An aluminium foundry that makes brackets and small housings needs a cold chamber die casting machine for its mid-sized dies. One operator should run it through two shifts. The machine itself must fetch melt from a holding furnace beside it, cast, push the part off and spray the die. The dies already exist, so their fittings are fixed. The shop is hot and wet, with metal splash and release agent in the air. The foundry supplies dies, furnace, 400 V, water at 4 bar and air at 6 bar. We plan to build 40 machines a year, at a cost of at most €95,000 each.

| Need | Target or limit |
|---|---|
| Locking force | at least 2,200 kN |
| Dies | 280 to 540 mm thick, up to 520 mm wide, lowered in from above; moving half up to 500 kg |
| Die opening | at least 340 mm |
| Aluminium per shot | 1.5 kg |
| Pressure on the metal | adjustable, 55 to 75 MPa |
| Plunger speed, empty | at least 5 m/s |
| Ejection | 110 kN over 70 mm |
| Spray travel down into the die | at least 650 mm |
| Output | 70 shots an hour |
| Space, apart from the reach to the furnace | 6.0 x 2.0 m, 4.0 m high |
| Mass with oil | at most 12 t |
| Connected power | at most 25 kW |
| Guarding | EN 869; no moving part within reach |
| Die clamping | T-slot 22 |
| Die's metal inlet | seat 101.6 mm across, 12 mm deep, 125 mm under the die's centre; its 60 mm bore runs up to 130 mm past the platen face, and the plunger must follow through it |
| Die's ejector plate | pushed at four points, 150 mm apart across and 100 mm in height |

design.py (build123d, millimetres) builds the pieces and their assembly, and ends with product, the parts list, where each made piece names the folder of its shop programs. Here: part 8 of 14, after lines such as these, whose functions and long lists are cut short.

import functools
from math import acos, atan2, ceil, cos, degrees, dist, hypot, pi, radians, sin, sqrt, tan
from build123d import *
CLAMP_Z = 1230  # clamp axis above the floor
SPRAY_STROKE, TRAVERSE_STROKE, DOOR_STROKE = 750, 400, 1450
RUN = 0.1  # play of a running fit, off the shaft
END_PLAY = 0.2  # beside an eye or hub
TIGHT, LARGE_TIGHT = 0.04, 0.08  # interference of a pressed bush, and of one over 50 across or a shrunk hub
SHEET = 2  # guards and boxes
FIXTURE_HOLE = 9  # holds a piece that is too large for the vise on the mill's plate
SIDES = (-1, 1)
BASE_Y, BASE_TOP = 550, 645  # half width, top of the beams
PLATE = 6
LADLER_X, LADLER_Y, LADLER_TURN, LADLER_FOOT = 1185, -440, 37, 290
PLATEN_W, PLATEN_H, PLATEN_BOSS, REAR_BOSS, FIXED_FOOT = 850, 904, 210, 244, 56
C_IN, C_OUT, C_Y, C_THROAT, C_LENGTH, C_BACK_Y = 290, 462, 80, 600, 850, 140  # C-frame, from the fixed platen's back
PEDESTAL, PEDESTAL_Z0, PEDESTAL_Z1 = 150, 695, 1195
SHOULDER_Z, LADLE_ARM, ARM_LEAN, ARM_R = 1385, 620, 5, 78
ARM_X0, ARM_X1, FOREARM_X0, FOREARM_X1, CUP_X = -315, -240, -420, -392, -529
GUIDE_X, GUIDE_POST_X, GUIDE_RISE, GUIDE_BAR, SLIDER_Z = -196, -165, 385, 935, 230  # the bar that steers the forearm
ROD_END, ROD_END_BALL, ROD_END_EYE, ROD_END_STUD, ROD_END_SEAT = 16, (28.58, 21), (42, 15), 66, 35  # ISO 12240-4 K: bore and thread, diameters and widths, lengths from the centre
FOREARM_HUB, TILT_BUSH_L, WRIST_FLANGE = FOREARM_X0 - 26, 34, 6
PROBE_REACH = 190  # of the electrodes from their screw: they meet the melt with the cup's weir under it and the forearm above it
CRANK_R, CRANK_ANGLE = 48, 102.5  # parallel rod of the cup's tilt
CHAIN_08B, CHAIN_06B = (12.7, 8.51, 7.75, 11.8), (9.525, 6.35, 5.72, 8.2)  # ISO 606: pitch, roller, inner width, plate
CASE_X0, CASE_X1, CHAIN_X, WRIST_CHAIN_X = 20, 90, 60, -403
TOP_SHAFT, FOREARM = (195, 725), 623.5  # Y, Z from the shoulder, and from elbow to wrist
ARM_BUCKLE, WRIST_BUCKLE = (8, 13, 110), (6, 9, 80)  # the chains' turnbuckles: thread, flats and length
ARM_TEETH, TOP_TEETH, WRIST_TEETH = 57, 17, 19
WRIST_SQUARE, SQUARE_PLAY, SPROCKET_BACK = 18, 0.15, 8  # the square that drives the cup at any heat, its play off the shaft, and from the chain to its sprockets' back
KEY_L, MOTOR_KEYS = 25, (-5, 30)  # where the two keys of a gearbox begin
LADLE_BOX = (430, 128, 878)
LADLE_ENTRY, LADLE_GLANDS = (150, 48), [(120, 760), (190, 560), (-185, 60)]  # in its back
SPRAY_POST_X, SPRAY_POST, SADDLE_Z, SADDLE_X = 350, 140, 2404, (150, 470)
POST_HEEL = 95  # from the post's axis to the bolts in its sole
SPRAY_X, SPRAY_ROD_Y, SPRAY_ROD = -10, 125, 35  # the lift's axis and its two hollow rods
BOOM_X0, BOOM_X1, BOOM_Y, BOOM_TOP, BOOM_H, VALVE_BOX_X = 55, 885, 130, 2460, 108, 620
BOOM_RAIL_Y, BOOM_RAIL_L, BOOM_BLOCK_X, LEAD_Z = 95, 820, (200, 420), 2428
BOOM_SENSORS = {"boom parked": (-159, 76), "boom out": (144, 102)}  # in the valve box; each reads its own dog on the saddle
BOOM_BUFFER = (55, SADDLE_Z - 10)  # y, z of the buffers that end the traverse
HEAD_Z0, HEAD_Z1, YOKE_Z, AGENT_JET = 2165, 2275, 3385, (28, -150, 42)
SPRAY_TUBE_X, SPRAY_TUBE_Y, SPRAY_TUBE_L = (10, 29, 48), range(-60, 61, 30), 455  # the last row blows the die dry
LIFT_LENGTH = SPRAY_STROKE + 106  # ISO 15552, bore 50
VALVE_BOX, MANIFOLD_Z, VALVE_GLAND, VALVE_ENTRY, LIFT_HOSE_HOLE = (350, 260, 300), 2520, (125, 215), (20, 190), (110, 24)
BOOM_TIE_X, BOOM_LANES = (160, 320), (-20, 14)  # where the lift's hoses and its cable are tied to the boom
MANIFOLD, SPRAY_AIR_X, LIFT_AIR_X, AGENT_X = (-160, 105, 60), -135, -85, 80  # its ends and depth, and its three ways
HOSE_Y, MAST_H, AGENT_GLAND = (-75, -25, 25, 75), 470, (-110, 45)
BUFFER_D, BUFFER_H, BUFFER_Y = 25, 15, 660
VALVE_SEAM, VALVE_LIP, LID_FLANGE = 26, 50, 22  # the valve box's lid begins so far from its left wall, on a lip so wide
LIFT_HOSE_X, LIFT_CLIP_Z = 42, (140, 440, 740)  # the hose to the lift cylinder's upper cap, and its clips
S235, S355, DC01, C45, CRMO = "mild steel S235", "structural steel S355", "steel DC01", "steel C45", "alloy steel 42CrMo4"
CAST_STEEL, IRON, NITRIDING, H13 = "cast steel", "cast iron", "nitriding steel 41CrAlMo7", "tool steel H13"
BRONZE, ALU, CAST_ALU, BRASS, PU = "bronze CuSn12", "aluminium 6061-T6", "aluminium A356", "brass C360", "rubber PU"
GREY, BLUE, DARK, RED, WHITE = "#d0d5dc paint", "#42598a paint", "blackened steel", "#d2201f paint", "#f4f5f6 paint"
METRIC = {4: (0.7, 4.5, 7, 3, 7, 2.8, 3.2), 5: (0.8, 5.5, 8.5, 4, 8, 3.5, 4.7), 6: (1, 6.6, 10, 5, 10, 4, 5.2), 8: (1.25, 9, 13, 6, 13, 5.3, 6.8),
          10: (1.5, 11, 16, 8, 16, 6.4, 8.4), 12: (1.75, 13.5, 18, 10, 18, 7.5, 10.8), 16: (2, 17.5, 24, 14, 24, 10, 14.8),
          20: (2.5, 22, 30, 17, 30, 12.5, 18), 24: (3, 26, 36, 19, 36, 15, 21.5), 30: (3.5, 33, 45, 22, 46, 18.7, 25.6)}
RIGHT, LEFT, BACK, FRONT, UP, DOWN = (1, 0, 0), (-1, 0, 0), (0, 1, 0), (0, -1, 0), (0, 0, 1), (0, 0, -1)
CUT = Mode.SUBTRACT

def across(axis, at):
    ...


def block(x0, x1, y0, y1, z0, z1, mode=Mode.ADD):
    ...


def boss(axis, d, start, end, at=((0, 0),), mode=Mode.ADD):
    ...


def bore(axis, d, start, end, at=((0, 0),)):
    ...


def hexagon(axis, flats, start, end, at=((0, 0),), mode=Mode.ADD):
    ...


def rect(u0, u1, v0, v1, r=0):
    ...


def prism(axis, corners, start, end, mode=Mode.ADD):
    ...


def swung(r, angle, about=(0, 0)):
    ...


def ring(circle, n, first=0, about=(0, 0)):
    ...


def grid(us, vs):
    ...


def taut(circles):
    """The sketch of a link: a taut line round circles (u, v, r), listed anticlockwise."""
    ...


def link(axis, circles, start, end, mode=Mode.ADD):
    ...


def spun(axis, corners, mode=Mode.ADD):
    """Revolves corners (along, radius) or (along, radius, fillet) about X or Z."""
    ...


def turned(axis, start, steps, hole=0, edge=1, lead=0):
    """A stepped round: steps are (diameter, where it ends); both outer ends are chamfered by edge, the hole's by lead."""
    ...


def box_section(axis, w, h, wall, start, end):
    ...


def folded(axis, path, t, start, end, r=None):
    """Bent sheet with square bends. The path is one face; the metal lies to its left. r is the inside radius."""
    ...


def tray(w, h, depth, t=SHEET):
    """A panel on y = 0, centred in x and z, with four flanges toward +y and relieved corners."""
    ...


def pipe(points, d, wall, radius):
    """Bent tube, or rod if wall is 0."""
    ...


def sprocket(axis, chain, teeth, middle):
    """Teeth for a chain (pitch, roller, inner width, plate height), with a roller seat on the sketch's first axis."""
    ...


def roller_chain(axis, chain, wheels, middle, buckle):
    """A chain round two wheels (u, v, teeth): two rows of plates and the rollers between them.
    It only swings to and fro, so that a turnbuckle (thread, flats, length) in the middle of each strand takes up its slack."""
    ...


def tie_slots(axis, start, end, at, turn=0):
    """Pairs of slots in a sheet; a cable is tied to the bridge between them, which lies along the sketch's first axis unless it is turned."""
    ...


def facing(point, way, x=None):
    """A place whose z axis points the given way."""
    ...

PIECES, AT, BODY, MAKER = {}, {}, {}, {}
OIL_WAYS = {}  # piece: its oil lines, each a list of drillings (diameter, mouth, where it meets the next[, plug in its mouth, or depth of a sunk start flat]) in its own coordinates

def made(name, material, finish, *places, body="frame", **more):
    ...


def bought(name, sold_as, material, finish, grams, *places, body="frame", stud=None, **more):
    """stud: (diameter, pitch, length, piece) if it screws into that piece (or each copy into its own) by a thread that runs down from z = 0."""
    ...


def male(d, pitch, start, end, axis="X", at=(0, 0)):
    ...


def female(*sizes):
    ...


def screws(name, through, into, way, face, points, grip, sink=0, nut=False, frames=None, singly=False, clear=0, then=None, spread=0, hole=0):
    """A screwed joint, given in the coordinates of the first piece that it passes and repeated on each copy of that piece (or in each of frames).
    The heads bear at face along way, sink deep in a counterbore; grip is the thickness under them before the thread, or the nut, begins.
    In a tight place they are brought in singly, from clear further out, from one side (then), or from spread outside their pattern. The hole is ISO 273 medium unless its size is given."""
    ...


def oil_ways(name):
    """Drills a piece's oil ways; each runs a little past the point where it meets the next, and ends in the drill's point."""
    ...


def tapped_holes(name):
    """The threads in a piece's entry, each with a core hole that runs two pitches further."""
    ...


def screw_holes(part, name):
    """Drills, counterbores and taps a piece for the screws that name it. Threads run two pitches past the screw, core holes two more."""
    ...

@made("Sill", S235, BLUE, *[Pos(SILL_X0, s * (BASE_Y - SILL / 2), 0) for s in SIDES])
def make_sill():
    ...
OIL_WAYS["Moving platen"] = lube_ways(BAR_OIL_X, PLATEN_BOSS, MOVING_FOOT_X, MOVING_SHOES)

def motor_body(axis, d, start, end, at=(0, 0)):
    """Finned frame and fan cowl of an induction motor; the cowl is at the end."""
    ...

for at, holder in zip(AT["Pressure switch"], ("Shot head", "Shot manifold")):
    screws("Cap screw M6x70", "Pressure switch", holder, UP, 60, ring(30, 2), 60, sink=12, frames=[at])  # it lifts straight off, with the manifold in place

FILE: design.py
for at, holder in zip(AT["Oil distributor"], ("Rear platen", "Rear platen", "Moving platen")):
    screws("Cap screw M6x30", "Oil distributor", holder, UP, 20, [(-58, 0), (58, 0)], 20, frames=[at])


# ======== Ladler. The arm swings; a bar hung above it slides through the forearm's tail, so that the cup runs level to the sleeve and dives into the furnace.
ON_LADLER = Pos(LADLER_X, LADLER_Y, 0) * Rot(0, 0, LADLER_TURN)
ON_SHOULDER = ON_LADLER * Pos(0, 0, SHOULDER_Z)
ON_TOP_SHAFT = ON_SHOULDER * Pos(0, *TOP_SHAFT)
ON_ARM = ON_SHOULDER * Rot(ARM_LEAN, 0, 0)
ON_ELBOW = ON_ARM * Pos(0, 0, LADLE_ARM) * Rot(-ARM_LEAN, 0, 0)
ON_WRIST, ON_GUIDE = ON_ELBOW * Pos(0, 0, -FOREARM), ON_ELBOW * Pos(0, 0, GUIDE_RISE)
ON_CRANKS = [ON_ARM * Pos(0, 0, z) * Rot(CRANK_ANGLE, 0, 0) for z in (0, LADLE_ARM)]


def chain_case(inset=0):
    return [(0, 0, 140 - inset), (*TOP_SHAFT, 75 - inset)]


def key_seat(x0, x1, width, floor):
    """DIN 6885 keyseat on top of a shaft along X."""
    link("Z", [(x0 + width / 2, 0, width / 2), (x1 - width / 2, 0, width / 2)], floor, floor + 30, CUT)


def key(length, width, high):
    link("Z", [(width / 2, 0, width / 2), (length - width / 2, 0, width / 2)], 0, high)


@made("Pedestal sole", S235, GREY, Pos(LADLER_X, LADLER_Y - 10, BASE_TOP))
def make_pedestal_sole():
    with BuildPart() as p:
        prism("Z", rect(-LADLER_FOOT / 2, LADLER_FOOT / 2, -150, 150, 8), 0, 25)
        screw_holes(p.part, "Pedestal sole")
    return p.part


screws("Bolt M16x45", "Pedestal sole", "Ledge", UP, 25, [(-115, -125), (115, -125), (-80, 132), (115, 132)], 25)


@made("Pedestal flange", S235, GREY, ON_LADLER * Pos(0, 0, BASE_TOP + 25))
def make_pedestal_flange():
    with BuildPart() as p:
        boss("Z", 256, 0, PEDESTAL_Z0 - BASE_TOP - 25)
        screw_holes(p.part, "Pedestal flange")
    return p.part


screws("Bolt M16x45", "Pedestal flange", "Pedestal sole", UP, 25, ring(212, 4), 25, spread=100)


@made("Pedestal column", S235, GREY, ON_LADLER * Pos(0, 0, PEDESTAL_Z0))
def make_pedestal_column():
    with BuildPart() as p:
        box_section("Z", PEDESTAL, PEDESTAL, 6, 0, PEDESTAL_Z1 - PEDESTAL_Z0)
        for axis, across in (("X", 0), ("Y", 40)):
            bore(axis, 10, -PEDESTAL / 2, 0, grid([across], (170, 320)))
    return p.part


@made("Pedestal rib", S235, GREY, *[ON_LADLER * Rot(0, 0, a) * Pos(-48, -PEDESTAL / 2, PEDESTAL_Z0) for a in (0, 180)])
def make_pedestal_rib():
    with BuildPart() as p:
        block(-10, 10, -25, 0, 0, PEDESTAL_Z1 - PEDESTAL_Z0)
    return p.part


@made("Pedestal top", S235, GREY, ON_LADLER * Pos(0, 0, PEDESTAL_Z1))
def make_pedestal_top():
    with BuildPart() as p:
        prism("Z", rect(-140, 150, -140, 140, 8), 0, 20)
        screw_holes(p.part, "Pedestal top")
    return p.part


HOUSING_SOLE, HOUSING_NOSE, ARM_BEARING = PEDESTAL_Z1 + 20 - SHOULDER_Z, -222, 95 - TIGHT / 2


def ladler_housing_casting():
    prism("Z", rect(-140, 150, -240, 140, 12), HOUSING_SOLE, HOUSING_SOLE + 25)
    prism("Z", rect(-140, CASE_X0 + 12, -95, 95, 6), HOUSING_SOLE + 25, 175)
    boss("X", 125, HOUSING_NOSE, -140)
    link("X", chain_case(), CASE_X0, CASE_X1)
    link("X", chain_case(14), CASE_X0 + 12, CASE_X1, CUT)
    prism("Z", rect(-112, 0, -80, 80, 15), HOUSING_SOLE, 160, CUT)  # cored from below


@made("Ladler housing", IRON, GREY, ON_SHOULDER)
def make_ladler_housing():
    with BuildPart() as p:
        ladler_housing_casting()
        bore("X", 86, HOUSING_NOSE, CASE_X0 + 12)
        bore("X", 40, CASE_X0, CASE_X1, [TOP_SHAFT])
        for x in (HOUSING_NOSE, CASE_X0 - 6):
            bore("X", ARM_BEARING, x, x + 18)  # seats of the 6012 bearings
        screw_holes(p.part, "Ladler housing")
    return p.part


for x in (-115, 128):
    screws("Bolt M12x40", "Ladler housing", "Pedestal top", UP, PEDESTAL_Z1 + 45 - SHOULDER_Z, [(x, -118), (x, 118)], 25, singly=True, then=(-100, 0, 0) if x < 0 else None)


@made("Chain case cover", ALU, GREY, ON_SHOULDER * Pos(CASE_X1, 0, 0))
def make_chain_case_cover():
    with BuildPart() as p:
        link("X", chain_case(), 0, 12)
        bore("X", 30, 0, 12)
        screw_holes(p.part, "Chain case cover")
    return p.part


screws("Cap screw M6x30", "Chain case cover", "Ladler housing", RIGHT, 12, [swung(133, a) for a in (170, 255, 340)] + [swung(68, a, TOP_SHAFT) for a in (0, 75, 150)], 12)


@bought("Arm bearing outer", "BEARING 6012", "steel", "steel", 280, *[ON_SHOULDER * facing((x, 0, 0), RIGHT) for x in (HOUSING_NOSE, CASE_X0 - 6)])
def make_arm_bearing_outer():
    with BuildPart() as p:
        turned("Z", 0, [(95, 18)], 71.4, edge=0.3)
    return p.part


@bought("Arm bearing inner", "BEARING 6012", "steel", "steel", 140, *AT["Arm bearing outer"], body="ladle arm")
def make_arm_bearing_inner():
    with BuildPart() as p:
        turned("Z", 0, [(71.2, 18)], 60, edge=0)
    return p.part


@made("Shoulder shaft", C45, "steel", ON_SHOULDER, body="ladle arm")
def make_shoulder_shaft():
    with BuildPart() as p:
        turned("X", ARM_X1, [(112, ARM_X1 + 14), (68, HOUSING_NOSE), (60, CASE_X1 - 5)], 30)
        key_seat(36, 81, 18, 23)
        screw_holes(p.part, "Shoulder shaft")
    return p.part


@bought("Arm key", "parallel key DIN 6885 A 18x11x45", "steel", "steel", 64, ON_SHOULDER * Pos(36, 0, 23), body="ladle arm")
def make_arm_key():
    with BuildPart() as p:
        key(45, 18, 11)
    return p.part


@made("Arm sprocket", C45, "steel", ON_SHOULDER, body="ladle arm", threads=[female(6, 1, 47.5, 34.4, "Z", (74, 0))])
def make_arm_sprocket():
    with BuildPart() as p:
        sprocket("X", CHAIN_08B, ARM_TEETH, CHAIN_X)
        turned("X", CASE_X0 + 12, [(71, 35), (95, CASE_X1 - 5)], edge=0)
        bore("X", 60, CASE_X0, CASE_X1)
        block(CASE_X0, CASE_X1, -9, 9, 0, 34.4, CUT)
        bore("Z", 6, 0, 48, [(74, 0)])
        bore("X", FIXTURE_HOLE, CASE_X0, CASE_X1, ring(150, 4, 45))
    return p.part


@made("Top shaft", C45, "steel", ON_TOP_SHAFT, body="top shaft")
def make_top_shaft():
    with BuildPart() as p:
        sprocket("X", CHAIN_08B, TOP_TEETH, CHAIN_X)
        turned("X", CASE_X0 - 130, [(25, CASE_X0 - 39), (34, CHAIN_X + 10)])
        for x in MOTOR_KEYS:
            key_seat(CASE_X0 - 110 + x, CASE_X0 - 110 + x + KEY_L, 8, 8.5)
        screw_holes(p.part, "Top shaft")
    return p.part


@bought("Arm chain", "roller chain 08B-1 in two lengths, 138 links, with two chain turnbuckles M8 and lock nuts, 50 of take-up", "steel", DARK, 1400, ON_SHOULDER)
def make_arm_chain():
    with BuildPart() as p:
        roller_chain("X", CHAIN_08B, [(0, 0, ARM_TEETH), (*TOP_SHAFT, TOP_TEETH)], CHAIN_X, ARM_BUCKLE)
    return p.part


def worm_motor(box_side):
    """Size 050 worm gearbox on an output flange at x = 0, its motor pointing to +z."""
    turned("X", 0, [(125, 10), (66, 42), (90, 128)])
    prism("X", rect(-85, 55, -60, 60, 12), 47, 123)
    boss("Z", 105, 60, 95, [(85, -50)])
    motor_body("Z", 144, 95, 330, (85, -50))
    if box_side:
        prism("Z", rect(-30, 30, -92, -8, 8), 170, 265)
    else:
        prism("Z", rect(140, 200, -92, -8, 8), 170, 265)
    bore("X", 36, 0, 128)
    bore("X", 40 + RUN, 39 - RUN, 128)


ARM_MOTOR = "worm gearbox 050 motor with 24 V brake and two-wire absolute encoder, ratio 80, 0.37 kW, 17 rpm, 110 N m, hollow shaft 25"
ON_ARM_MOTOR = ON_TOP_SHAFT * Location(Plane((CASE_X0, 0, 0), x_dir=LEFT, z_dir=FRONT))
ON_CUP_MOTOR = ON_SHOULDER * Pos(CASE_X1 + 12, 0, 0)


@bought("Arm motor", ARM_MOTOR, "aluminium", "#5a70a0 paint", 11500, ON_ARM_MOTOR)
def make_arm_motor():
    with BuildPart() as p:
        worm_motor(True)
        screw_holes(p.part, "Arm motor")
    return p.part


@bought("Cup motor", ARM_MOTOR, "aluminium", "#5a70a0 paint", 11500, ON_CUP_MOTOR)
def make_cup_motor():
    with BuildPart() as p:
        worm_motor(False)
        screw_holes(p.part, "Cup motor")
    return p.part


@bought("Worm wheel hub", ARM_MOTOR, "cast iron", "steel", 700, ON_TOP_SHAFT * Pos(CASE_X0 - 131, 0, 0), ON_CUP_MOTOR * Pos(39, 0, 0), body=["top shaft", "tilt shaft"])
def make_worm_wheel_hub():
    with BuildPart() as p:
        turned("X", 0, [(40, 92)], 25)
        block(0, 92, -4, 4, 0, 15.8, CUT)
    return p.part


screws("Bolt M8x20", "Arm motor", "Ladler housing", RIGHT, 10, ring(100, 4, 45), 10, singly=True)
for s in SIDES:
    screws("Bolt M8x20", "Cup motor", "Chain case cover", RIGHT, 10, [(y, z) for y, z in ring(100, 4, 45) if s * y > 0], 10, then=(0, s * 150, 0))


@bought("Motor key", "parallel key DIN 6885 A 8x7x25", "steel", "steel", 10, *[at * Pos(x, 0, 8.5) for at in (ON_TOP_SHAFT * Pos(CASE_X0 - 110, 0, 0), ON_CUP_MOTOR * Pos(60, 0, 0)) for x in MOTOR_KEYS],
        ON_ELBOW * Pos(FOREARM_X0 - 18, 0, 8.5), body=["top shaft"] * 2 + ["tilt shaft"] * 2 + ["forearm"])
def make_motor_key():
    """Two in each gearbox's hollow shaft, and one at the elbow."""
    with BuildPart() as p:
        key(KEY_L, 8, 7)
    return p.part


BOOM_DOGS = [Pos(VALVE_BOX_X + x - run, y - BOOM_Y, SADDLE_Z) for (x, y), run in zip(BOOM_SENSORS.values(), (0, TRAVERSE_STROKE))]


@made("End washer", S235, "zinc steel", ON_TOP_SHAFT * facing((CASE_X0 - 131, 0, 0), LEFT), ON_CUP_MOTOR * facing((131, 0, 0), RIGHT), ON_ELBOW * facing((FOREARM_HUB, 0, 0), LEFT),
      ON_WRIST * facing((WRIST_CHAIN_X + SPROCKET_BACK, 0, 0), RIGHT), *BOOM_DOGS, body=["top shaft", "tilt shaft", "forearm", "cup", "frame", "frame"])
def make_end_washer():
    """Four hold hubs on their shafts. Two raise the bolt heads that are the sprayer boom's dogs: each is seen only in the last 7 of the traverse."""
    with BuildPart() as p:
        turned("Z", 0, [(38, 4)], edge=0.5)
        screw_holes(p.part, "End washer")
    return p.part


for k, holder in enumerate(("Top shaft", "Tilt shaft", "Elbow shaft", "Wrist shaft", "Saddle", "Saddle")):
    screws("Bolt M8x20", "End washer", holder, UP, 4, [(0, 0)], 4 if holder == "Saddle" else 5, frames=AT["End washer"][k:k + 1])


@bought("Tilt bush", "self-lubricating bronze bush with graphite plugs, 25 x 30 x 34, to 300 C", "bronze", "bronze", 58,
        *[ON_SHOULDER * Pos(x, 0, 0) for x in (ARM_X1, CASE_X1 - 5 - TILT_BUSH_L)], ON_WRIST * Pos(FOREARM_HUB, 0, 0), body=["ladle arm"] * 2 + ["forearm"])
def make_tilt_bush():
    with BuildPart() as p:
        turned("X", 0, [(30 + TIGHT, TILT_BUSH_L)], 25 + RUN, edge=0.5)
    return p.part


@made("Tilt shaft", S355, "steel", ON_SHOULDER, body="tilt shaft")
def make_tilt_shaft():
    with BuildPart() as p:
        turned("X", ARM_X0 + 2, [(25, CASE_X1 + 142)])
        for x in MOTOR_KEYS:
            key_seat(CASE_X1 + 72 + x, CASE_X1 + 72 + x + KEY_L, 8, 8.5)
        screw_holes(p.part, "Tilt shaft")
    return p.part


def crank(hole):
    link("X", [(0, 0, 26), (0, CRANK_R, 13)], 0, 10)
    bore("X", hole, -120, 10)
    bore("X", 10, 0, 10, [(0, CRANK_R)])


@made("Tilt crank", S355, "steel", ON_CRANKS[0] * Pos(ARM_X0 + 2, 0, 0), body="tilt shaft")
def make_tilt_crank():
    with BuildPart() as p:
        crank(25)
    return p.part


@made("Elbow crank", "ductile iron", "steel", ON_CRANKS[1] * Pos(ARM_X0 + 2, 0, 0), body="elbow crank")
def make_elbow_crank():
    with BuildPart() as p:
        turned("X", FOREARM_X0 + 8.2 - ARM_X0 - 2, [(40 + LARGE_TIGHT, WRIST_CHAIN_X + 8 - ARM_X0 - 2), (46, 1)], edge=0.5)
        crank(30)
    return p.part


@made("Crank pin", C45, "steel", *[at * Pos(ARM_X0 + 2, 0, CRANK_R) for at in ON_CRANKS], body=["tilt shaft", "elbow crank"])
def make_crank_pin():
    with BuildPart() as p:
        turned("X", 0, [(10 + TIGHT, 10), (12 - RUN, 20.4), (18, 24)], edge=0.5)
    return p.part


@made("Tilt rod", "phosphor bronze", "bronze", ON_CRANKS[0] * Pos(ARM_X0 + 12.2, 0, CRANK_R) * Rot(-CRANK_ANGLE, 0, 0), body="tilt rod")
def make_tilt_rod():
    with BuildPart() as p:
        block(0, 10, -20, -8, 18, LADLE_ARM - 18)  # cranked to clear both shafts; its eyes are their own bearings
        for z, neck in ((0, 18), (LADLE_ARM, LADLE_ARM - 18)):
            link("X", [(0, z, 11), (-14, neck, 6)], 0, 10)
            bore("X", 12, 0, 10, [(0, z)])
    return p.part


ARM_SCREWS, ARM_TIES = [(25, z) for z in (110, 320, 530)], [(60, 490), (30, 220)]


def arm_outline(inset=0):
    r = ARM_R - inset
    return [(-r, -r, r - 8), (r, -r, r - 8), (r, LADLE_ARM + r, 18 - inset), (-r, LADLE_ARM + r, 18 - inset)]


def ladle_arm_casting():
    prism("X", arm_outline(), ARM_X0, ARM_X1)
    prism("X", arm_outline(8), ARM_X0, ARM_X1 - 15, CUT)
    boss("X", 60, ARM_X1 - 45, ARM_X1, [(0, LADLE_ARM)])
    boss("X", 22, ARM_X0, ARM_X1, ARM_SCREWS)


@made("Ladle arm", CAST_ALU, GREY, ON_ARM, body="ladle arm")
def make_ladle_arm():
    with BuildPart() as p:
        ladle_arm_casting()
        bore("X", 36, ARM_X0, ARM_X1, [(0, 0), (0, LADLE_ARM)])
        screw_holes(p.part, "Ladle arm")
    return p.part


screws("Cap screw M8x25", "Ladle arm", "Shoulder shaft", LEFT, ARM_X1 - 15, ring(90, 10), 15)


@bought("Grease nipple", "grease nipple DIN 71412 M8x1", "steel", "zinc steel", 6, *[ON_ARM * facing((-275, -ARM_R, z), FRONT) for z in (40, 290, 540)],
        *[at * facing((0, -50, 0), FRONT) for at in AT["Guide bush"]], body=["ladle arm"] * 3 + ["crosshead"] * 2, stud=(8, 1, 5.5, ["Ladle arm"] * 3 + ["Crosshead"] * 2))
def make_grease_nipple():
    """Three open into the ladle arm's closed room, round the tilt rod; two feed the crosshead's bushes."""
    with BuildPart() as p:
        turned("Z", -5.5, [(8, 0), (6.5, 11)])
        hexagon("Z", 11, 0, 4)
    return p.part


@made("Arm cover", "aluminium 5052-H32", GREY, ON_ARM * Pos(ARM_X0, 0, 0), body="ladle arm")
def make_arm_cover():
    with BuildPart() as p:
        prism("X", arm_outline(), -3, 0)
        bore("X", 48, -3, 0, [(0, LADLE_ARM)])
        tie_slots("X", -3, 0, ARM_TIES, 90)
        screw_holes(p.part, "Arm cover")
    return p.part


screws("Button screw M6x12", "Arm cover", "Ladle arm", LEFT, -3, ARM_SCREWS, 3)


@bought("Elbow bush", "self-lubricating bronze bush with graphite plugs, 30 x 36 x 45, to 300 C", "bronze", "bronze", 110,
        ON_ELBOW * Pos(ARM_X1 - 45, 0, 0), *[ON_ELBOW * Pos(GUIDE_X, 0, SLIDER_Z + z) * Rot(0, -90, 0) for z in (0, 55)], body=["ladle arm", "forearm", "forearm"])
def make_elbow_bush():
    with BuildPart() as p:
        turned("X", 0, [(36 + TIGHT, 45)], 30, edge=0.5)
    return p.part


@made("Elbow shaft", S355, "steel", ON_ELBOW, body="forearm")
def make_elbow_shaft():
    with BuildPart() as p:
        turned("X", FOREARM_HUB + 1, [(25, FOREARM_X0 + 8), (30 - RUN, ARM_X1 + 0.2), (44, ARM_X1 + 3), (30, GUIDE_X - 25)])
        key_seat(FOREARM_X0 - 18, FOREARM_X0 - 18 + KEY_L, 8, 8.5)
        screw_holes(p.part, "Elbow shaft")
    return p.part


@made("Tail lever", S355, GREY, ON_ELBOW * Pos(ARM_X1 + 3, 0, 0), body="forearm")
def make_tail_lever():
    with BuildPart() as p:
        link("X", [(0, 0, 36), (0, SLIDER_Z + 85, 15)], 0, GUIDE_X - 25 - ARM_X1 - 3)
        bore("X", 30, 0, 20)
    return p.part


@made("Slider", S355, "#77745a paint", ON_ELBOW * Pos(GUIDE_X, 0, SLIDER_Z), body="forearm")
def make_slider():
    with BuildPart() as p:
        prism("Z", rect(-25, 25, -25, 25, 8), 0, 100)
        bore("Z", 36, 0, 100)
    return p.part


ON_ROD_END = ON_GUIDE * Pos(GUIDE_X, 0, 0)


@made("Guide bar", C45, "#77745a phosphated steel", ON_ROD_END, body="guide bar")
def make_guide_bar():
    with BuildPart() as p:
        turned("Z", -GUIDE_BAR, [(30 - RUN, -ROD_END_SEAT)], edge=2)
        screw_holes(p.part, "Guide bar")
    return p.part


ROD_END_UNIT = "rod end M16, male, right-hand, bore 16, 23.2 kN, with jam nut"


@bought("Rod end body", ROD_END_UNIT, "steel", "zinc steel", 150, ON_ROD_END * Pos(0, 0, -ROD_END_SEAT), body="guide bar", stud=(ROD_END, 2, ROD_END_STUD - ROD_END_SEAT, "Guide bar"))
def make_rod_end_body():
    with BuildPart() as p:
        boss("X", ROD_END_EYE[0], -ROD_END_EYE[1] / 2, ROD_END_EYE[1] / 2, [(0, ROD_END_SEAT)])
        fillet(p.edges().filter_by(GeomType.CIRCLE), 2)
        turned("Z", ROD_END_SEAT - ROD_END_STUD, [(ROD_END, 9), (18, 18)])
        hexagon("Z", METRIC[ROD_END][4], 0, 8)
        with Locations((0, 0, ROD_END_SEAT)):
            Sphere(ROD_END_BALL[0] / 2 + 0.03, rotation=(0, 90, 0), mode=CUT)
    return p.part


@bought("Rod end ball", ROD_END_UNIT, "bearing steel", "chrome", 53, ON_ROD_END)
def make_rod_end_ball():
    with BuildPart() as p:
        d, wide = ROD_END_BALL
        Sphere(d / 2, rotation=(0, 90, 0))
        Box(wide, 2 * d, 2 * d, mode=Mode.INTERSECT)
        screw_holes(p.part, "Rod end ball")
    return p.part


screws("Bolt M16x45", "Rod end ball", "Guide post", LEFT, -ROD_END_BALL[1] / 2, [(0, 0)], ROD_END_BALL[1], hole=ROD_END)


@made("Guide post", S355, GREY, ON_GUIDE * Pos(GUIDE_POST_X, 0, 0))
def make_guide_post():
    with BuildPart() as p:
        foot, nose = 70 - LADLE_ARM - GUIDE_RISE, GUIDE_X + ROD_END_BALL[1] / 2 - GUIDE_POST_X
        prism("Y", [(0, foot), (25, foot), (25, 30, 5), (0, 30, 5), (nose, 17), (nose, -17), (0, -17, 10)], -20, 20)
        screw_holes(p.part, "Guide post")
    return p.part


screws("Cap screw M8x25", "Guide post", "Ladler housing", LEFT, 15, [(0, z - LADLE_ARM - GUIDE_RISE) for z in (94, 122, 150)], 10, sink=15)


def forearm_outline(x0, x1, inset=0, mode=Mode.ADD):
    link("X", [(0, 0, 42 - inset), (0, -FOREARM, 42 - inset)], x0, x1, mode)
    boss("X", 116 - 2 * inset, x0, x1, mode=mode)


FOREARM_SCREWS = [(0, z) for z in (-90, -310, -530)]


def forearm_casting():
    forearm_outline(FOREARM_X0, FOREARM_X1)
    boss("X", 70, FOREARM_HUB, FOREARM_X0)
    prism("X", rect(-44, 44, -FOREARM - 44, 55 - FOREARM, 12), FOREARM_X0, FOREARM_X1)
    boss("X", 40, FOREARM_HUB, FOREARM_X0, [(0, -FOREARM)])
    forearm_outline(FOREARM_X0 + 8, FOREARM_X1, 7.5, CUT)
    boss("X", 20, FOREARM_X0, FOREARM_X1, FOREARM_SCREWS)


@made("Forearm", "ductile iron", GREY, ON_ELBOW, body="forearm")
def make_forearm():
    with BuildPart() as p:
        forearm_casting()
        bore("X", 25, FOREARM_HUB, FOREARM_X1)
        bore("X", 30, FOREARM_HUB, FOREARM_X1, [(0, -FOREARM)])
        block(FOREARM_HUB, FOREARM_X0 + 8, -4, 4, 0, 15.8, CUT)
        screw_holes(p.part, "Forearm")
    return p.part


@made("Forearm cover", S235, GREY, ON_ELBOW * Pos(FOREARM_X1, 0, 0), body="forearm")
def make_forearm_cover():
    with BuildPart() as p:
        forearm_outline(0, 3)
        bore("X", 48, 0, 3)
        bore("X", 41, 0, 3, [(0, -FOREARM)])  # the wrist's end washer turns in it
        screw_holes(p.part, "Forearm cover")
    return p.part


screws("Button screw M6x12", "Forearm cover", "Forearm", RIGHT, 3, FOREARM_SCREWS[:2], 3, then=(0, 300, 0))


@bought("Melt probe", "melt level probe, two stainless electrodes in a ceramic holder, 24 V", "stainless steel", "steel", 260, ON_ELBOW * Pos(FOREARM_X1 + 3, *FOREARM_SCREWS[2]), body="forearm")
def make_melt_probe():
    with BuildPart() as p:
        block(0, 14, -30, 30, -40, 14)
        boss("Z", 6, -PROBE_REACH, -40, [(7, -18), (7, 18)])
        screw_holes(p.part, "Melt probe")
    return p.part


screws("Cap screw M6x30", ("Melt probe", "Forearm cover"), "Forearm", RIGHT, 14, [(0, 0)], 17)


WRIST_FACE = FOREARM_HUB - WRIST_FLANGE


def wrist_square(flats):
    return rect(-flats / 2, flats / 2, -flats / 2, flats / 2, 2)


@made("Wrist shaft", "stainless steel 304", "steel", ON_WRIST, body="cup")
def make_wrist_shaft():
    with BuildPart() as p:
        turned("X", WRIST_FACE, [(76, FOREARM_HUB - END_PLAY), (25, FOREARM_X0 + 8.2)], edge=0)
        prism("X", wrist_square(WRIST_SQUARE - SQUARE_PLAY), FOREARM_X0 + 8.2, WRIST_CHAIN_X + SPROCKET_BACK - 1)
        screw_holes(p.part, "Wrist shaft")
    return p.part


def wrist_sprocket():
    sprocket("X", CHAIN_06B, WRIST_TEETH, 0)
    boss("X", 48, FOREARM_X0 + 8.2 - WRIST_CHAIN_X, SPROCKET_BACK)


@made("Elbow sprocket", C45, "steel", ON_ELBOW * Pos(WRIST_CHAIN_X, 0, 0), body="elbow crank")
def make_elbow_sprocket():
    with BuildPart() as p:
        wrist_sprocket()
        bore("X", 40, -10, 10)
    return p.part


@made("Wrist sprocket", C45, "steel", ON_WRIST * Pos(WRIST_CHAIN_X, 0, 0), body="cup")
def make_wrist_sprocket():
    with BuildPart() as p:
        wrist_sprocket()
        prism("X", wrist_square(WRIST_SQUARE), -10, 10, CUT)
    return p.part


@bought("Wrist chain", "roller chain 06B-1 in two lengths, 134 links, with two chain turnbuckles M6 and lock nuts, 40 of take-up", "steel", DARK, 590, ON_ELBOW, body="forearm")
def make_wrist_chain():
    with BuildPart() as p:
        roller_chain("X", CHAIN_06B, [(0, 0, WRIST_TEETH), (0, -FOREARM, WRIST_TEETH)], WRIST_CHAIN_X, WRIST_BUCKLE)
    return p.part


CUP_R, CUP_RIM, CUP_DEPTH, CUP_WALL, CUP_PAD = 75, 38, 135, 6, WRIST_FACE - CUP_X
CUP_SPOUT = ((-60, 10, 30, 45), (CUP_RIM, 20, 50, 139))  # its foot and its lip: z, y and radius of the root, y of the tip
SPOUT_FILLET, LUG_FILLET = 6, 3


def round_root(part, radius):
    """Fillets the seam of what was last added to the cup."""
    fillet(part.edges(Select.NEW).filter_by_position(Axis.Z, -CUP_DEPTH, CUP_RIM - 1), radius)


def cup_form(inset=0, mode=Mode.ADD):
    """Bowl and spout, up to the rim."""
    with BuildPart() as form:
        spun("Z", [(inset - CUP_DEPTH, 0), (inset - CUP_DEPTH, CUP_R - 6 - inset, CUP_R - 12 - inset), (CUP_RIM, CUP_R - inset), (CUP_RIM, 0)])
        loft([across("Z", z) * taut([(0, root, wide - inset), (0, tip - inset / 2, 18 - inset)]) for z, root, wide, tip in CUP_SPOUT])
        round_root(form, SPOUT_FILLET + inset)
    add(form.part, mode=mode)


def cup_outside(stock=0):
    """With a lug for the wrist's flange; with stock, the lug's face has draft too."""
    with BuildPart() as cup:
        cup_form()
        with BuildPart() as pad:
            prism("X", [(16.5, CUP_RIM), (19, -37, 30), (91, -37, 30), (93.5, CUP_RIM)], 0, CUP_PAD + 10)
            prism("Y", [(8, CUP_RIM), (45, -40), (CUP_PAD + stock, -40), (CUP_PAD + 2 * stock, CUP_RIM)], 0, 100, Mode.INTERSECT)
            fillet(pad.faces().sort_by(Axis.X)[0].edges().sort_by(Axis.Z)[:-1], 5)
        round_root(cup, LUG_FILLET)
    add(cup.part)


def cup_weir(mode=CUT):
    """The metal runs in over this weir."""
    prism("Y", [(-23, CUP_RIM), (-21, CUP_RIM - 28, 6), (21, CUP_RIM - 28, 6), (23, CUP_RIM)], -CUP_R - 1, -50, mode)


@made("Ladle cup", IRON, RED, ON_WRIST * Pos(CUP_X, -55, 0), body="cup")
def make_ladle_cup():
    with BuildPart() as p:
        cup_outside()
        cup_form(CUP_WALL, CUT)
        cup_weir()
        screw_holes(p.part, "Ladle cup")
    return p.part


screws("Bolt M8x20", "Wrist shaft", "Ladle cup", RIGHT, FOREARM_HUB - END_PLAY, ring(58, 2, 90), WRIST_FLANGE - END_PLAY, clear=-0.5, spread=90)  # an open spanner changes the cup


def box_end(w, depth, t=SHEET):
    prism("Z", [(-w / 2, 0), (w / 2, 0), (w / 2, depth, 2 * SHEET), (-w / 2, depth, 2 * SHEET)], 0, t)


def box_lid(w, depth, high):
    """Its flanges go into the box's mouth."""
    tray(w - 2 * SHEET, high - 1, LID_FLANGE)


def lid_screws(on, lid, size, *walls):
    """Through the box's right wall, and then its left."""
    for s, wall in zip((1, -1), walls):
        screws("Tapping screw 4.2x9.5", wall, lid, (s, 0, 0), s * size[0] / 2, [(13, 60), (13, size[2] - 60)], SHEET, frames=[on])


ON_LADLE_BOX = ON_LADLER * Pos(52, -270, PEDESTAL_Z1 + 45 + SHEET)


@made("Ladler box", DC01, GREY, ON_LADLE_BOX)
def make_ladler_box():
    with BuildPart() as p:
        w, depth, high = LADLE_BOX
        a, relief = w / 2, 2 * SHEET + 0.5
        folded("X", [(0, -SHEET), (depth, -SHEET), (depth, high + SHEET), (0, high + SHEET)], SHEET, relief - a, a - relief)
        folded("Z", [(a, 0), (a, depth), (-a, depth), (-a, 0)], SHEET, relief - SHEET, high + SHEET - relief)
        for z0, z1 in ((-SHEET, 0), (high, high + SHEET)):  # the walls meet in welded corners
            block(SHEET + 0.3 - a, a - SHEET - 0.3, 0, depth - 3 * SHEET, z0, z1)
        for s in SIDES:
            block(s * (a - SHEET), s * a, 0, depth - 3 * SHEET, 0, high)
        bore("Y", 30, depth - SHEET, depth, [LADLE_ENTRY])
        bore("Y", 16.5, depth - SHEET, depth, LADLE_GLANDS)
        screw_holes(p.part, "Ladler box")
    return p.part


@bought("Inverter", "compact inverter 0.4 kW, one phase 230 V in, 2.4 A out, with RS-485, encoder input and brake output", "PC-ABS V0", "dark grey plastic", 1000,
        *[ON_LADLE_BOX * facing((x, LADLE_BOX[1] - SHEET, 300), FRONT) for x in (40, 130)])
def make_inverter():
    with BuildPart() as p:
        block(-36, 36, -71.5, 71.5, 0, 3)
        prism("Y", [(-36, 0), (36, 0), (36, 116, 4), (-36, 116, 4)], -59, 59)
        block(-28, 28, 4, 50, 116, 118)  # keypad
        for x in range(-27, 28, 9):
            block(x - 2.5, x + 2.5, -59, 59, 5, 39, CUT)  # heat sink
        screw_holes(p.part, "Inverter")
    return p.part


screws("Tapping screw 4.2x9.5", "Inverter", "Ladler box", UP, 3, [(-30, 65.5), (30, -65.5)], 3, clear=120)


@made("Ladler box lid", DC01, GREY, ON_LADLE_BOX * Pos(0, 0, LADLE_BOX[2] / 2))
def make_ladler_box_lid():
    with BuildPart() as p:
        box_lid(*LADLE_BOX)
        screw_holes(p.part, "Ladler box lid")
    return p.part


screws("Bolt M8x20", "Ladler box", "Ladler housing", UP, 0, grid((-160, 75), (50, 108)), SHEET, then=(0, -150, 0))
lid_screws(ON_LADLE_BOX, "Ladler box lid", LADLE_BOX, "Ladler box", "Ladler box")


# ======== Sprayer. A boom runs out over the die on the post's saddle, and carries the lift.
ON_BOOM, ON_LIFT = Pos(BOOM_X0, 0, BOOM_TOP), Pos(SPRAY_X, 0, 0)
BOOM_L, C_TOP, PLATEN_TOP = BOOM_X1 - BOOM_X0, CLAMP_Z + C_OUT, CLAMP_Z + PLATEN_H / 2
SPRAY_RODS = [(0, s * SPRAY_ROD_Y) for s in SIDES]


@made("Sprayer riser", S235, GREY, *[Pos(x, 0, PLATEN_TOP) for x in (100, 230)])
def make_sprayer_riser():
    with BuildPart() as p:
        block(-25, 25, -130, 130, 0, 50)
        screw_holes(p.part, "Sprayer riser")
    return p.part


@made("Sprayer foot", S235, GREY, Pos(0, 0, PLATEN_TOP + 50))
def make_sprayer_foot():
    with BuildPart() as p:
        prism("Z", rect(62, SPRAY_POST_X - SPRAY_POST / 2, -150, 150, 8), 0, 20)
        screw_holes(p.part, "Sprayer foot")
    return p.part


screws("Cap screw M20x80", ("Sprayer foot", "Sprayer riser"), "Fixed platen", UP, 6, grid((100, 230), (-100, 100)), 56, sink=14)


@made("Sprayer post", S235, GREY, Pos(SPRAY_POST_X, 0, C_TOP + 12))
def make_sprayer_post():
    with BuildPart() as p:
        box_section("Z", SPRAY_POST, SPRAY_POST, 6, 0, SADDLE_Z - 20 - C_TOP - 12)
        bore("Y", 14, -SPRAY_POST / 2, 0, [(0, 35)])  # vents and drains it
    return p.part


@made("Post sole", S235, GREY, Pos(SPRAY_POST_X, 0, C_TOP))
def make_post_sole():
    with BuildPart() as p:
        prism("Z", rect(-80, POST_HEEL + 18, -85, 85, 8), 0, 12)
        screw_holes(p.part, "Post sole")
    return p.part


screws("Bolt M16x45", "Post sole", "C-frame", UP, 12, grid([POST_HEEL], (-50, 50)), 12)  # they hold the post down against the 2.4 kN with which the boom, run out, lifts it


@made("Saddle", S235, GREY, Pos(0, 0, SADDLE_Z - 20))
def make_saddle():
    with BuildPart() as p:
        prism("Z", rect(*SADDLE_X, -120, 120, 8), 0, 20)
        prism("Z", rect(BOOM_X0 + BUFFER_H, SADDLE_X[0] + 10, BOOM_BUFFER[0] - 15, BOOM_BUFFER[0] + 15, 2), 0, 20)  # meets the buffer in the boom's nose
        screw_holes(p.part, "Saddle")
    return p.part


RAIL = "profile rail 20 with two square blocks, 820 long"


@bought("Rail block", RAIL, "steel", "steel", 300, *[Pos(x, s * BOOM_RAIL_Y, SADDLE_Z) for x in BOOM_BLOCK_X for s in SIDES])
def make_rail_block():
    with BuildPart() as p:
        block(-38.75, 38.75, -22, 22, 0, 25.4)
        prism("X", [(-10.05, 12.45), (10.05, 12.45), (10.05, 18.05), (7.35, 20.05), (7.35, 26), (-7.35, 26), (-7.35, 20.05), (-10.05, 18.05)], -40, 40, CUT)
        screw_holes(p.part, "Rail block")
    return p.part


screws("Cap screw M5x20", "Saddle", "Rail block", DOWN, -14, grid((-18, 18), (-16, 16)), 14, sink=6, frames=AT["Rail block"], singly=True, clear=60)


@bought("Boom rail", RAIL, "steel", "steel", 1800, *[Pos(BOOM_X0 + 5, s * BOOM_RAIL_Y, SADDLE_Z) for s in SIDES], body="boom")
def make_boom_rail():
    with BuildPart() as p:
        prism("X", [(-10, 12.5), (10, 12.5), (10, 18), (7.3, 20), (7.3, 26), (10, 27), (10, 30), (-10, 30), (-10, 27), (-7.3, 26), (-7.3, 20), (-10, 18)], 0, BOOM_RAIL_L)
        screw_holes(p.part, "Boom rail")
    return p.part


screws("Cap screw M5x20", "Boom rail", "Rail bed", DOWN, 21, [(20 + 60 * k, 0) for k in (0, 2, 4, 6, 9, 11, 13)], 9, sink=8.5)


@made("Rail bed", S235, GREY, *[at * Pos(0, 0, 30) for at in AT["Boom rail"]], body="boom")
def make_rail_bed():
    with BuildPart() as p:
        block(0, BOOM_RAIL_L, -15, 15, 0, BOOM_TOP - PLATE - SADDLE_Z - 30)
        screw_holes(p.part, "Rail bed")
    return p.part

@made("Boom", S235, GREY, ON_BOOM, body="boom")
def make_boom():
    with BuildPart() as p:
        folded("X", [(BOOM_Y, -BOOM_H), (BOOM_Y, 0), (-BOOM_Y, 0), (-BOOM_Y, -BOOM_H)], PLATE, 0, BOOM_L, 8)
        tie_slots("Z", -PLATE, 0, grid([x - BOOM_X0 for x in BOOM_TIE_X], BOOM_LANES))
        screw_holes(p.part, "Boom")
    return p.part


@made("Boom nose", S235, GREY, ON_BOOM, body="boom")
def make_boom_nose():
    with BuildPart() as p:
        block(-15, 0, -160, 160, -BOOM_H, 0)
        screw_holes(p.part, "Boom nose")
    return p.part


@made("Boom tail", S235, GREY, ON_BOOM * Pos(BOOM_L, 0, 0), body="boom")
def make_boom_tail():
    with BuildPart() as p:
        block(0, 15, -BOOM_Y, BOOM_Y, -BOOM_H, 12)
        bore("X", 30, 0, 15, [(0, LEAD_Z - BOOM_TOP)])
        screw_holes(p.part, "Boom tail")
    return p.part


@made("Hose tray", DC01, GREY, ON_BOOM * Pos(0, BOOM_Y, -BOOM_H), body="boom")
def make_hose_tray():
    with BuildPart() as p:
        folded("X", [(0, 40), (0, -75), (70, -75), (70, -25)], SHEET, 0, BOOM_L - 40)
        bore("Y", 10, 0, SHEET, [(x, -30) for x in range(30, BOOM_L - 50, 45)])
        screw_holes(p.part, "Hose tray")
    return p.part


screws("Button screw M6x12", "Hose tray", "Boom", BACK, SHEET, [(150, 22), (640, 22)], SHEET)
TRAVERSE_MOTOR = "gear motor 40 W, 300 rpm, 1.2 N m, 400 V, with thrust bearing and lead screw Tr20x4, 750 long"
ON_LEAD = Pos(BOOM_X1 + 15, 0, LEAD_Z)


@bought("Traverse motor", TRAVERSE_MOTOR, "aluminium", "#7c8592 paint", 3400, ON_LEAD, body="boom")
def make_traverse_motor():
    with BuildPart() as p:
        prism("X", rect(-55, 55, -42, 42, 8), 0, 10)
        boss("X", 60, 10, 55)
        prism("X", rect(-42, 42, -82, 42, 12), 55, 115)
        turned("X", 115, [(64, 150), (56, 195)], edge=3)
        boss("Z", 20, 42, 62, [(92, 0)])
        boss("Y", 20, 42, 50, [(85, -20)])  # socket
        bore("X", 20 + RUN, 0, 50)
        screw_holes(p.part, "Traverse motor")
    return p.part


screws("Cap screw M6x16", "Traverse motor", "Boom tail", RIGHT, 10, grid((-46, 46), (-30, 30)), 10, singly=True)


@bought("Lead screw", TRAVERSE_MOTOR, "steel", "steel", 1600, ON_LEAD, body="lead screw", threads=[male(20, 4, -750, -30)])
def make_lead_screw():
    with BuildPart() as p:
        turned("X", -750, [(20, 50)])
    return p.part


@made("Lead nut", BRONZE, "bronze", Pos(200, 0, LEAD_Z), threads=[female(20, 4, -25, 25)])
def make_lead_nut():
    with BuildPart() as p:
        block(-25, 25, -35, 35, SADDLE_Z - LEAD_Z, 20)
        bore("X", 20, -25, 25)
        screw_holes(p.part, "Lead nut")
    return p.part


screws("Cap screw M10x45", "Saddle", "Lead nut", DOWN, 0, [(200, -23), (200, 23)], 20, clear=60)


@made("Lift block", ALU, GREY, ON_LIFT * Pos(0, 0, BOOM_TOP), body="boom")
def make_lift_block():
    with BuildPart() as p:
        prism("Z", [(-45, -160, 30), (BOOM_X0 - 15 - SPRAY_X, -160), (BOOM_X0 - 15 - SPRAY_X, 160), (-45, 160, 30)], -BOOM_H, 0)
        bore("Z", 48, -BOOM_H, 0, SPRAY_RODS)
        bore("Z", 40.2, -BOOM_H, 0)
        screw_holes(p.part, "Lift block")
    return p.part


screws("Cap screw M10x90", "Lift block", "Boom nose", LEFT, -26, grid((-62, 62), (-82, -30)), 76, sink=19)


@made("Lift guide", BRONZE, GREY, *[ON_LIFT * Pos(x, y, BOOM_TOP) for x, y in SPRAY_RODS], body="boom")
def make_lift_guide():
    with BuildPart() as p:
        turned("Z", -BOOM_H - 30, [(48 + TIGHT, 0), (52, 130)], SPRAY_ROD)
    return p.part


LIFT = "air cylinder ISO 15552, 50 x 750, rod extended by 148, cushioned, with end lock and throttle elbow at the top and two reed switches"


@bought("Lift cylinder", LIFT, "aluminium", "aluminium", 3800, ON_LIFT * Pos(0, 0, BOOM_TOP), body="boom")
def make_lift_cylinder():
    with BuildPart() as p:
        prism("Z", rect(-30, 30, -30, 30, 10), 0, LIFT_LENGTH)
        for z in (0, LIFT_LENGTH - 34):
            prism("Z", rect(-32, 32, -32, 32, 5), z, z + 34)
        boss("Z", 40, -25, 0)
        bore("Z", 20 + RUN, -25, 34)
        bore("Z", 50, 34, LIFT_LENGTH - 34)
        boss("X", 17, 32, 52, [(0, LIFT_LENGTH - 17)])  # elbow in the upper cap's port
        boss("Z", 14, LIFT_LENGTH - 41, LIFT_LENGTH - 17, [(LIFT_HOSE_X, 0)])
        for z in LIFT_CLIP_Z:  # hose clips in the barrel's slot
            prism("Z", rect(28, LIFT_HOSE_X + 7, -7, 7, 2), z - 6, z + 6)
            bore("Z", 8, z - 6, z + 6, [(LIFT_HOSE_X, 0)])
        screw_holes(p.part, "Lift cylinder")
    return p.part


screws("Cap screw M8x25", "Lift block", "Lift cylinder", DOWN, -12, grid((-23.25, 23.25), (-23.25, 23.25)), 12, sink=BOOM_H - 12)


@bought("Lift piston", LIFT, "steel", "chrome", 2700, ON_LIFT * Pos(0, 0, HEAD_Z1), body="spray head", stud=(16, 1.5, 32, "Spray head"))
def make_lift_piston():
    with BuildPart() as p:
        top = BOOM_TOP + LIFT_LENGTH - 34 - HEAD_Z1
        turned("Z", -32, [(16, 0), (20, top - 38), (50 - RUN, top)])
    return p.part


@made("Spray head", ALU, "aluminium", ON_LIFT * Pos(0, 0, HEAD_Z0), body="spray head", threads=[female(30, 1.5, HEAD_Z1 - HEAD_Z0, HEAD_Z1 - HEAD_Z0 - 33, "Z", at) for at in SPRAY_RODS])
def make_spray_head():
    with BuildPart() as p:
        high = HEAD_Z1 - HEAD_Z0
        prism("Y", [(-65, 15), (65, 15), (65, high - 30), (40, high), (-40, high), (-65, high - 30)], -150, 150)
        for y0, y1 in ((-72, 44), (50, 72)):  # the mixing room over 24 spray tubes and the air room over 6 blow tubes
            prism("Z", rect(-57, 57, y0, y1, 9), 15, 50, CUT)
        prism("Z", rect(-12, 12, 55, 100, 9), 15, 50, CUT)
        tapped_holes("Spray head")
        oil_ways("Spray head")
        screw_holes(p.part, "Spray head")
    return p.part


OIL_WAYS["Spray head"] = {
    **{name: [(20, (0, y, HEAD_Z1 - HEAD_Z0), (0, y, 52)), (12, (0, mouth, 35), (0, y, z))]
       for name, y, mouth, z in (("spray air", -SPRAY_ROD_Y, -72, 60), ("blow air", SPRAY_ROD_Y, 100, 54))},
    "release agent": [(8, AGENT_JET, (AGENT_JET[0], -72, AGENT_JET[2]))]}
SPRAY_TUBES = [(s * x, y) for s in SIDES for x in SPRAY_TUBE_X for y in SPRAY_TUBE_Y]


@made("Tube plate", BRASS, "steel", ON_LIFT * Pos(0, 0, HEAD_Z0), body="spray head")
def make_tube_plate():
    with BuildPart() as p:
        block(-65, 65, -110, 110, 0, 15)
        bore("Z", 8.1, 0, 15, SPRAY_TUBES)
        screw_holes(p.part, "Tube plate")
    return p.part


screws("Cap screw M6x30", "Tube plate", "Spray head", DOWN, 0, grid((-45, 45), (-92, 92)), 15)  # bedded in flange sealant


@made("Spray tube", "copper", "copper", *[ON_LIFT * Pos(x, y, HEAD_Z0) * Rot(0, 0, 180 * (x < 0)) for x, y in SPRAY_TUBES], body="spray head")
def make_spray_tube():
    with BuildPart() as p:
        pipe([(0, 0, 15), (0, 0, 30 - SPRAY_TUBE_L), (16, 0, -SPRAY_TUBE_L)], 8, 1, 24)
    return p.part


@made("Lift rod", C45, "chrome", *[ON_LIFT * Pos(x, y, HEAD_Z1) for x, y in SPRAY_RODS], body="spray head", threads=[male(30, 1.5, -30, 0, "Z"), male(30, 1.5, YOKE_Z - HEAD_Z1 + 15, YOKE_Z - HEAD_Z1 + 45, "Z")])
def make_lift_rod():
    with BuildPart() as p:
        turned("Z", -30, [(30, 0), (SPRAY_ROD - RUN, YOKE_Z - HEAD_Z1), (30, YOKE_Z - HEAD_Z1 + 45)], 23)
    return p.part


@made("Lift yoke", ALU, "aluminium", ON_LIFT * Pos(0, 0, YOKE_Z), body="spray head")
def make_lift_yoke():
    with BuildPart() as p:
        link("Z", [(0, -SPRAY_ROD_Y, 32), (12, 0, 62), (0, SPRAY_ROD_Y, 32), (-1, 0, 62)], 0, 20)
        prism("Z", rect(-36, 36, -36, 36, 8), 0, 20, CUT)  # it passes down over the cylinder
        prism("Z", rect(20, 60, -16, 16, 8), 0, 20, CUT)  # and over the upper cap's elbow and hose
        bore("Z", 31, 0, 20, SPRAY_RODS)
        screw_holes(p.part, "Lift yoke")
    return p.part


@made("Rod cap", BRASS, "brass", *[ON_LIFT * Pos(x, y, YOKE_Z + 20) for x, y in SPRAY_RODS], body="spray head", threads=[female(30, 1.5, 0, 28, "Z")])
def make_rod_cap():
    with BuildPart() as p:
        hexagon("Z", 41, 0, 75)
        tapped_holes("Rod cap")
        oil_ways("Rod cap")
        screw_holes(p.part, "Rod cap")
    return p.part


OIL_WAYS["Rod cap"] = {"to the hollow rod": [(18, (0, 0, 0), (0, 0, 61))]}
ON_VALVE_BOX = Pos(VALVE_BOX_X, -BOOM_Y, BOOM_TOP + SHEET)


@made("Valve box", DC01, GREY, ON_VALVE_BOX, body="boom")
def make_valve_box():
    with BuildPart() as p:
        a, depth = VALVE_BOX[0] / 2, VALVE_BOX[1]
        folded("Z", [(a, 0), (a, depth), (-a, depth), (-a, SHEET), (VALVE_LIP - a, SHEET)], SHEET, 0, VALVE_BOX[2])
        bore("X", 27, VALVE_BOX[0] / 2 - SHEET, VALVE_BOX[0] / 2, [(170, 108), (70, 50)])
        bore("Y", 28, VALVE_BOX[1] - SHEET, VALVE_BOX[1], [(x, MANIFOLD_Z - BOOM_TOP - SHEET) for x in (SPRAY_AIR_X, LIFT_AIR_X)])
        bore("Y", 30, VALVE_BOX[1] - SHEET, VALVE_BOX[1], [VALVE_ENTRY])
        bore("Y", 16.5, VALVE_BOX[1] - SHEET, VALVE_BOX[1], [VALVE_GLAND])
        bore("X", 34, -VALVE_BOX[0] / 2, SHEET - VALVE_BOX[0] / 2, [LIFT_HOSE_HOLE])
        screw_holes(p.part, "Valve box")
    return p.part


@bought("Grommet", "open rubber grommet for a 34 hole in 2 mm sheet", "rubber NBR", "black rubber", 5, ON_VALVE_BOX * facing((-VALVE_BOX[0] / 2, *LIFT_HOSE_HOLE), RIGHT), body="boom")
def make_grommet():
    with BuildPart() as p:
        turned("Z", -2.5, [(40, 0), (34, SHEET), (40, SHEET + 2.5)], 28, lead=1)
    return p.part


ON_MANIFOLD = Pos(ON_VALVE_BOX.position.X, BOOM_Y - SHEET, MANIFOLD_Z)
SPRAY_VALVE_X = {"spray air": SPRAY_AIR_X, "blow air": LIFT_AIR_X, "spray agent": AGENT_X}
SPRAY_OUTLETS = [(x + s * 7, -36, 25) for x in (SPRAY_AIR_X, LIFT_AIR_X) for s in SIDES]  # one for each mast
LIFT_OUTLET, AGENT_OUTLET, AGENT_INLETS = (LIFT_AIR_X, -18, 25), (AGENT_X, -36, 25), [(MANIFOLD[1], -16, z) for z in (7, -7)]


@made("Valve manifold", ALU, "aluminium", ON_MANIFOLD, body="boom")
def make_valve_manifold():
    with BuildPart() as p:
        block(*MANIFOLD[:2], -MANIFOLD[2], 0, -25, 25)
        oil_ways("Valve manifold")
        screw_holes(p.part, "Valve manifold")
    return p.part


OIL_WAYS["Valve manifold"] = {
    "valve cavities": [(d, (x, -MANIFOLD[2], 0), (x, y, 0)) for x in SPRAY_VALVE_X.values() for d, y in ((17, -34), (12, -14))],
    "release agent, in and back to its ring main": [(8, at, (AGENT_X, *at[1:])) for at in AGENT_INLETS],
    "outlets": [(8, at, (*at[:2], 3)) for at in (*SPRAY_OUTLETS, LIFT_OUTLET, AGENT_OUTLET)]}
screws("Button screw M6x12", "Valve box", "Valve manifold", BACK, VALVE_BOX[1], [(x, MANIFOLD_Z - BOOM_TOP - SHEET) for x in (-55, 25)], SHEET)


@bought("Spray valve", "2/2 solenoid cartridge valve M20x1.5, 10 mm seat, normally shut, for air and water, 24 V 8 W", "brass", "black paint", 260,
        *[ON_MANIFOLD * facing((x, -MANIFOLD[2], 0), FRONT) for x in SPRAY_VALVE_X.values()], body="boom", stud=(20, 1.5, 12, "Valve manifold"))
def make_spray_valve():
    with BuildPart() as p:
        turned("Z", -38, [(12 - RUN, -12), (20, 0), (16, 10), (34, 48), (18, 56)], edge=0.5)
        hexagon("Z", 27, 0, 8)
        bore("Z", 9, -38, -20)
        bore("Y", 7, -6, 6, [(0, -25)])
    return p.part


@made("Valve box floor", DC01, GREY, ON_VALVE_BOX * Pos(0, 0, -SHEET), body="boom")
def make_valve_box_floor():
    with BuildPart() as p:
        box_end(*VALVE_BOX[:2])
        bore("Z", 22, 0, SHEET, BOOM_SENSORS.values())
        screw_holes(p.part, "Valve box floor")
    return p.part


MASTS = [(-108 + y / 2, BOOM_Y + y) for y in HOSE_Y]


@made("Valve box roof", S235, GREY, ON_VALVE_BOX * Pos(0, 0, VALVE_BOX[2]), body="boom", threads=[female(16, 1.5, 4, 0, "Z", AGENT_GLAND)])
def make_valve_box_roof():
    with BuildPart() as p:
        box_end(*VALVE_BOX[:2], 4)
        bore("Z", 21.5, 0, 4, MASTS)
        tapped_holes("Valve box roof")
    return p.part


@made("Valve box lid", DC01, GREY, ON_VALVE_BOX * Pos(0, 0, VALVE_BOX[2] / 2), body="boom")
def make_valve_box_lid():
    with BuildPart() as p:
        a, b, relief = VALVE_BOX[0] / 2, (VALVE_BOX[2] - 1) / 2, 2 * SHEET + 0.5
        folded("Z", [(VALVE_SEAM - a, 0), (a - SHEET, 0), (a - SHEET, LID_FLANGE)], SHEET, relief - b, b - relief)
        folded("X", [(LID_FLANGE, b), (0, b), (0, -b), (LID_FLANGE, -b)], SHEET, VALVE_LIP + SHEET - a, a - SHEET - relief)
        screw_holes(p.part, "Valve box lid")
    return p.part


screws("Button screw M6x12", "Valve box floor", "Boom", UP, SHEET, grid((-110, 110), (85, 175)), SHEET)
lid_screws(ON_VALVE_BOX, "Valve box lid", VALVE_BOX, "Valve box")
screws("Tapping screw 4.2x9.5", "Valve box lid", "Valve box", FRONT, 0, grid([(VALVE_SEAM + VALVE_LIP - VALVE_BOX[0]) / 2], (75, 235)), SHEET, frames=[ON_VALVE_BOX])
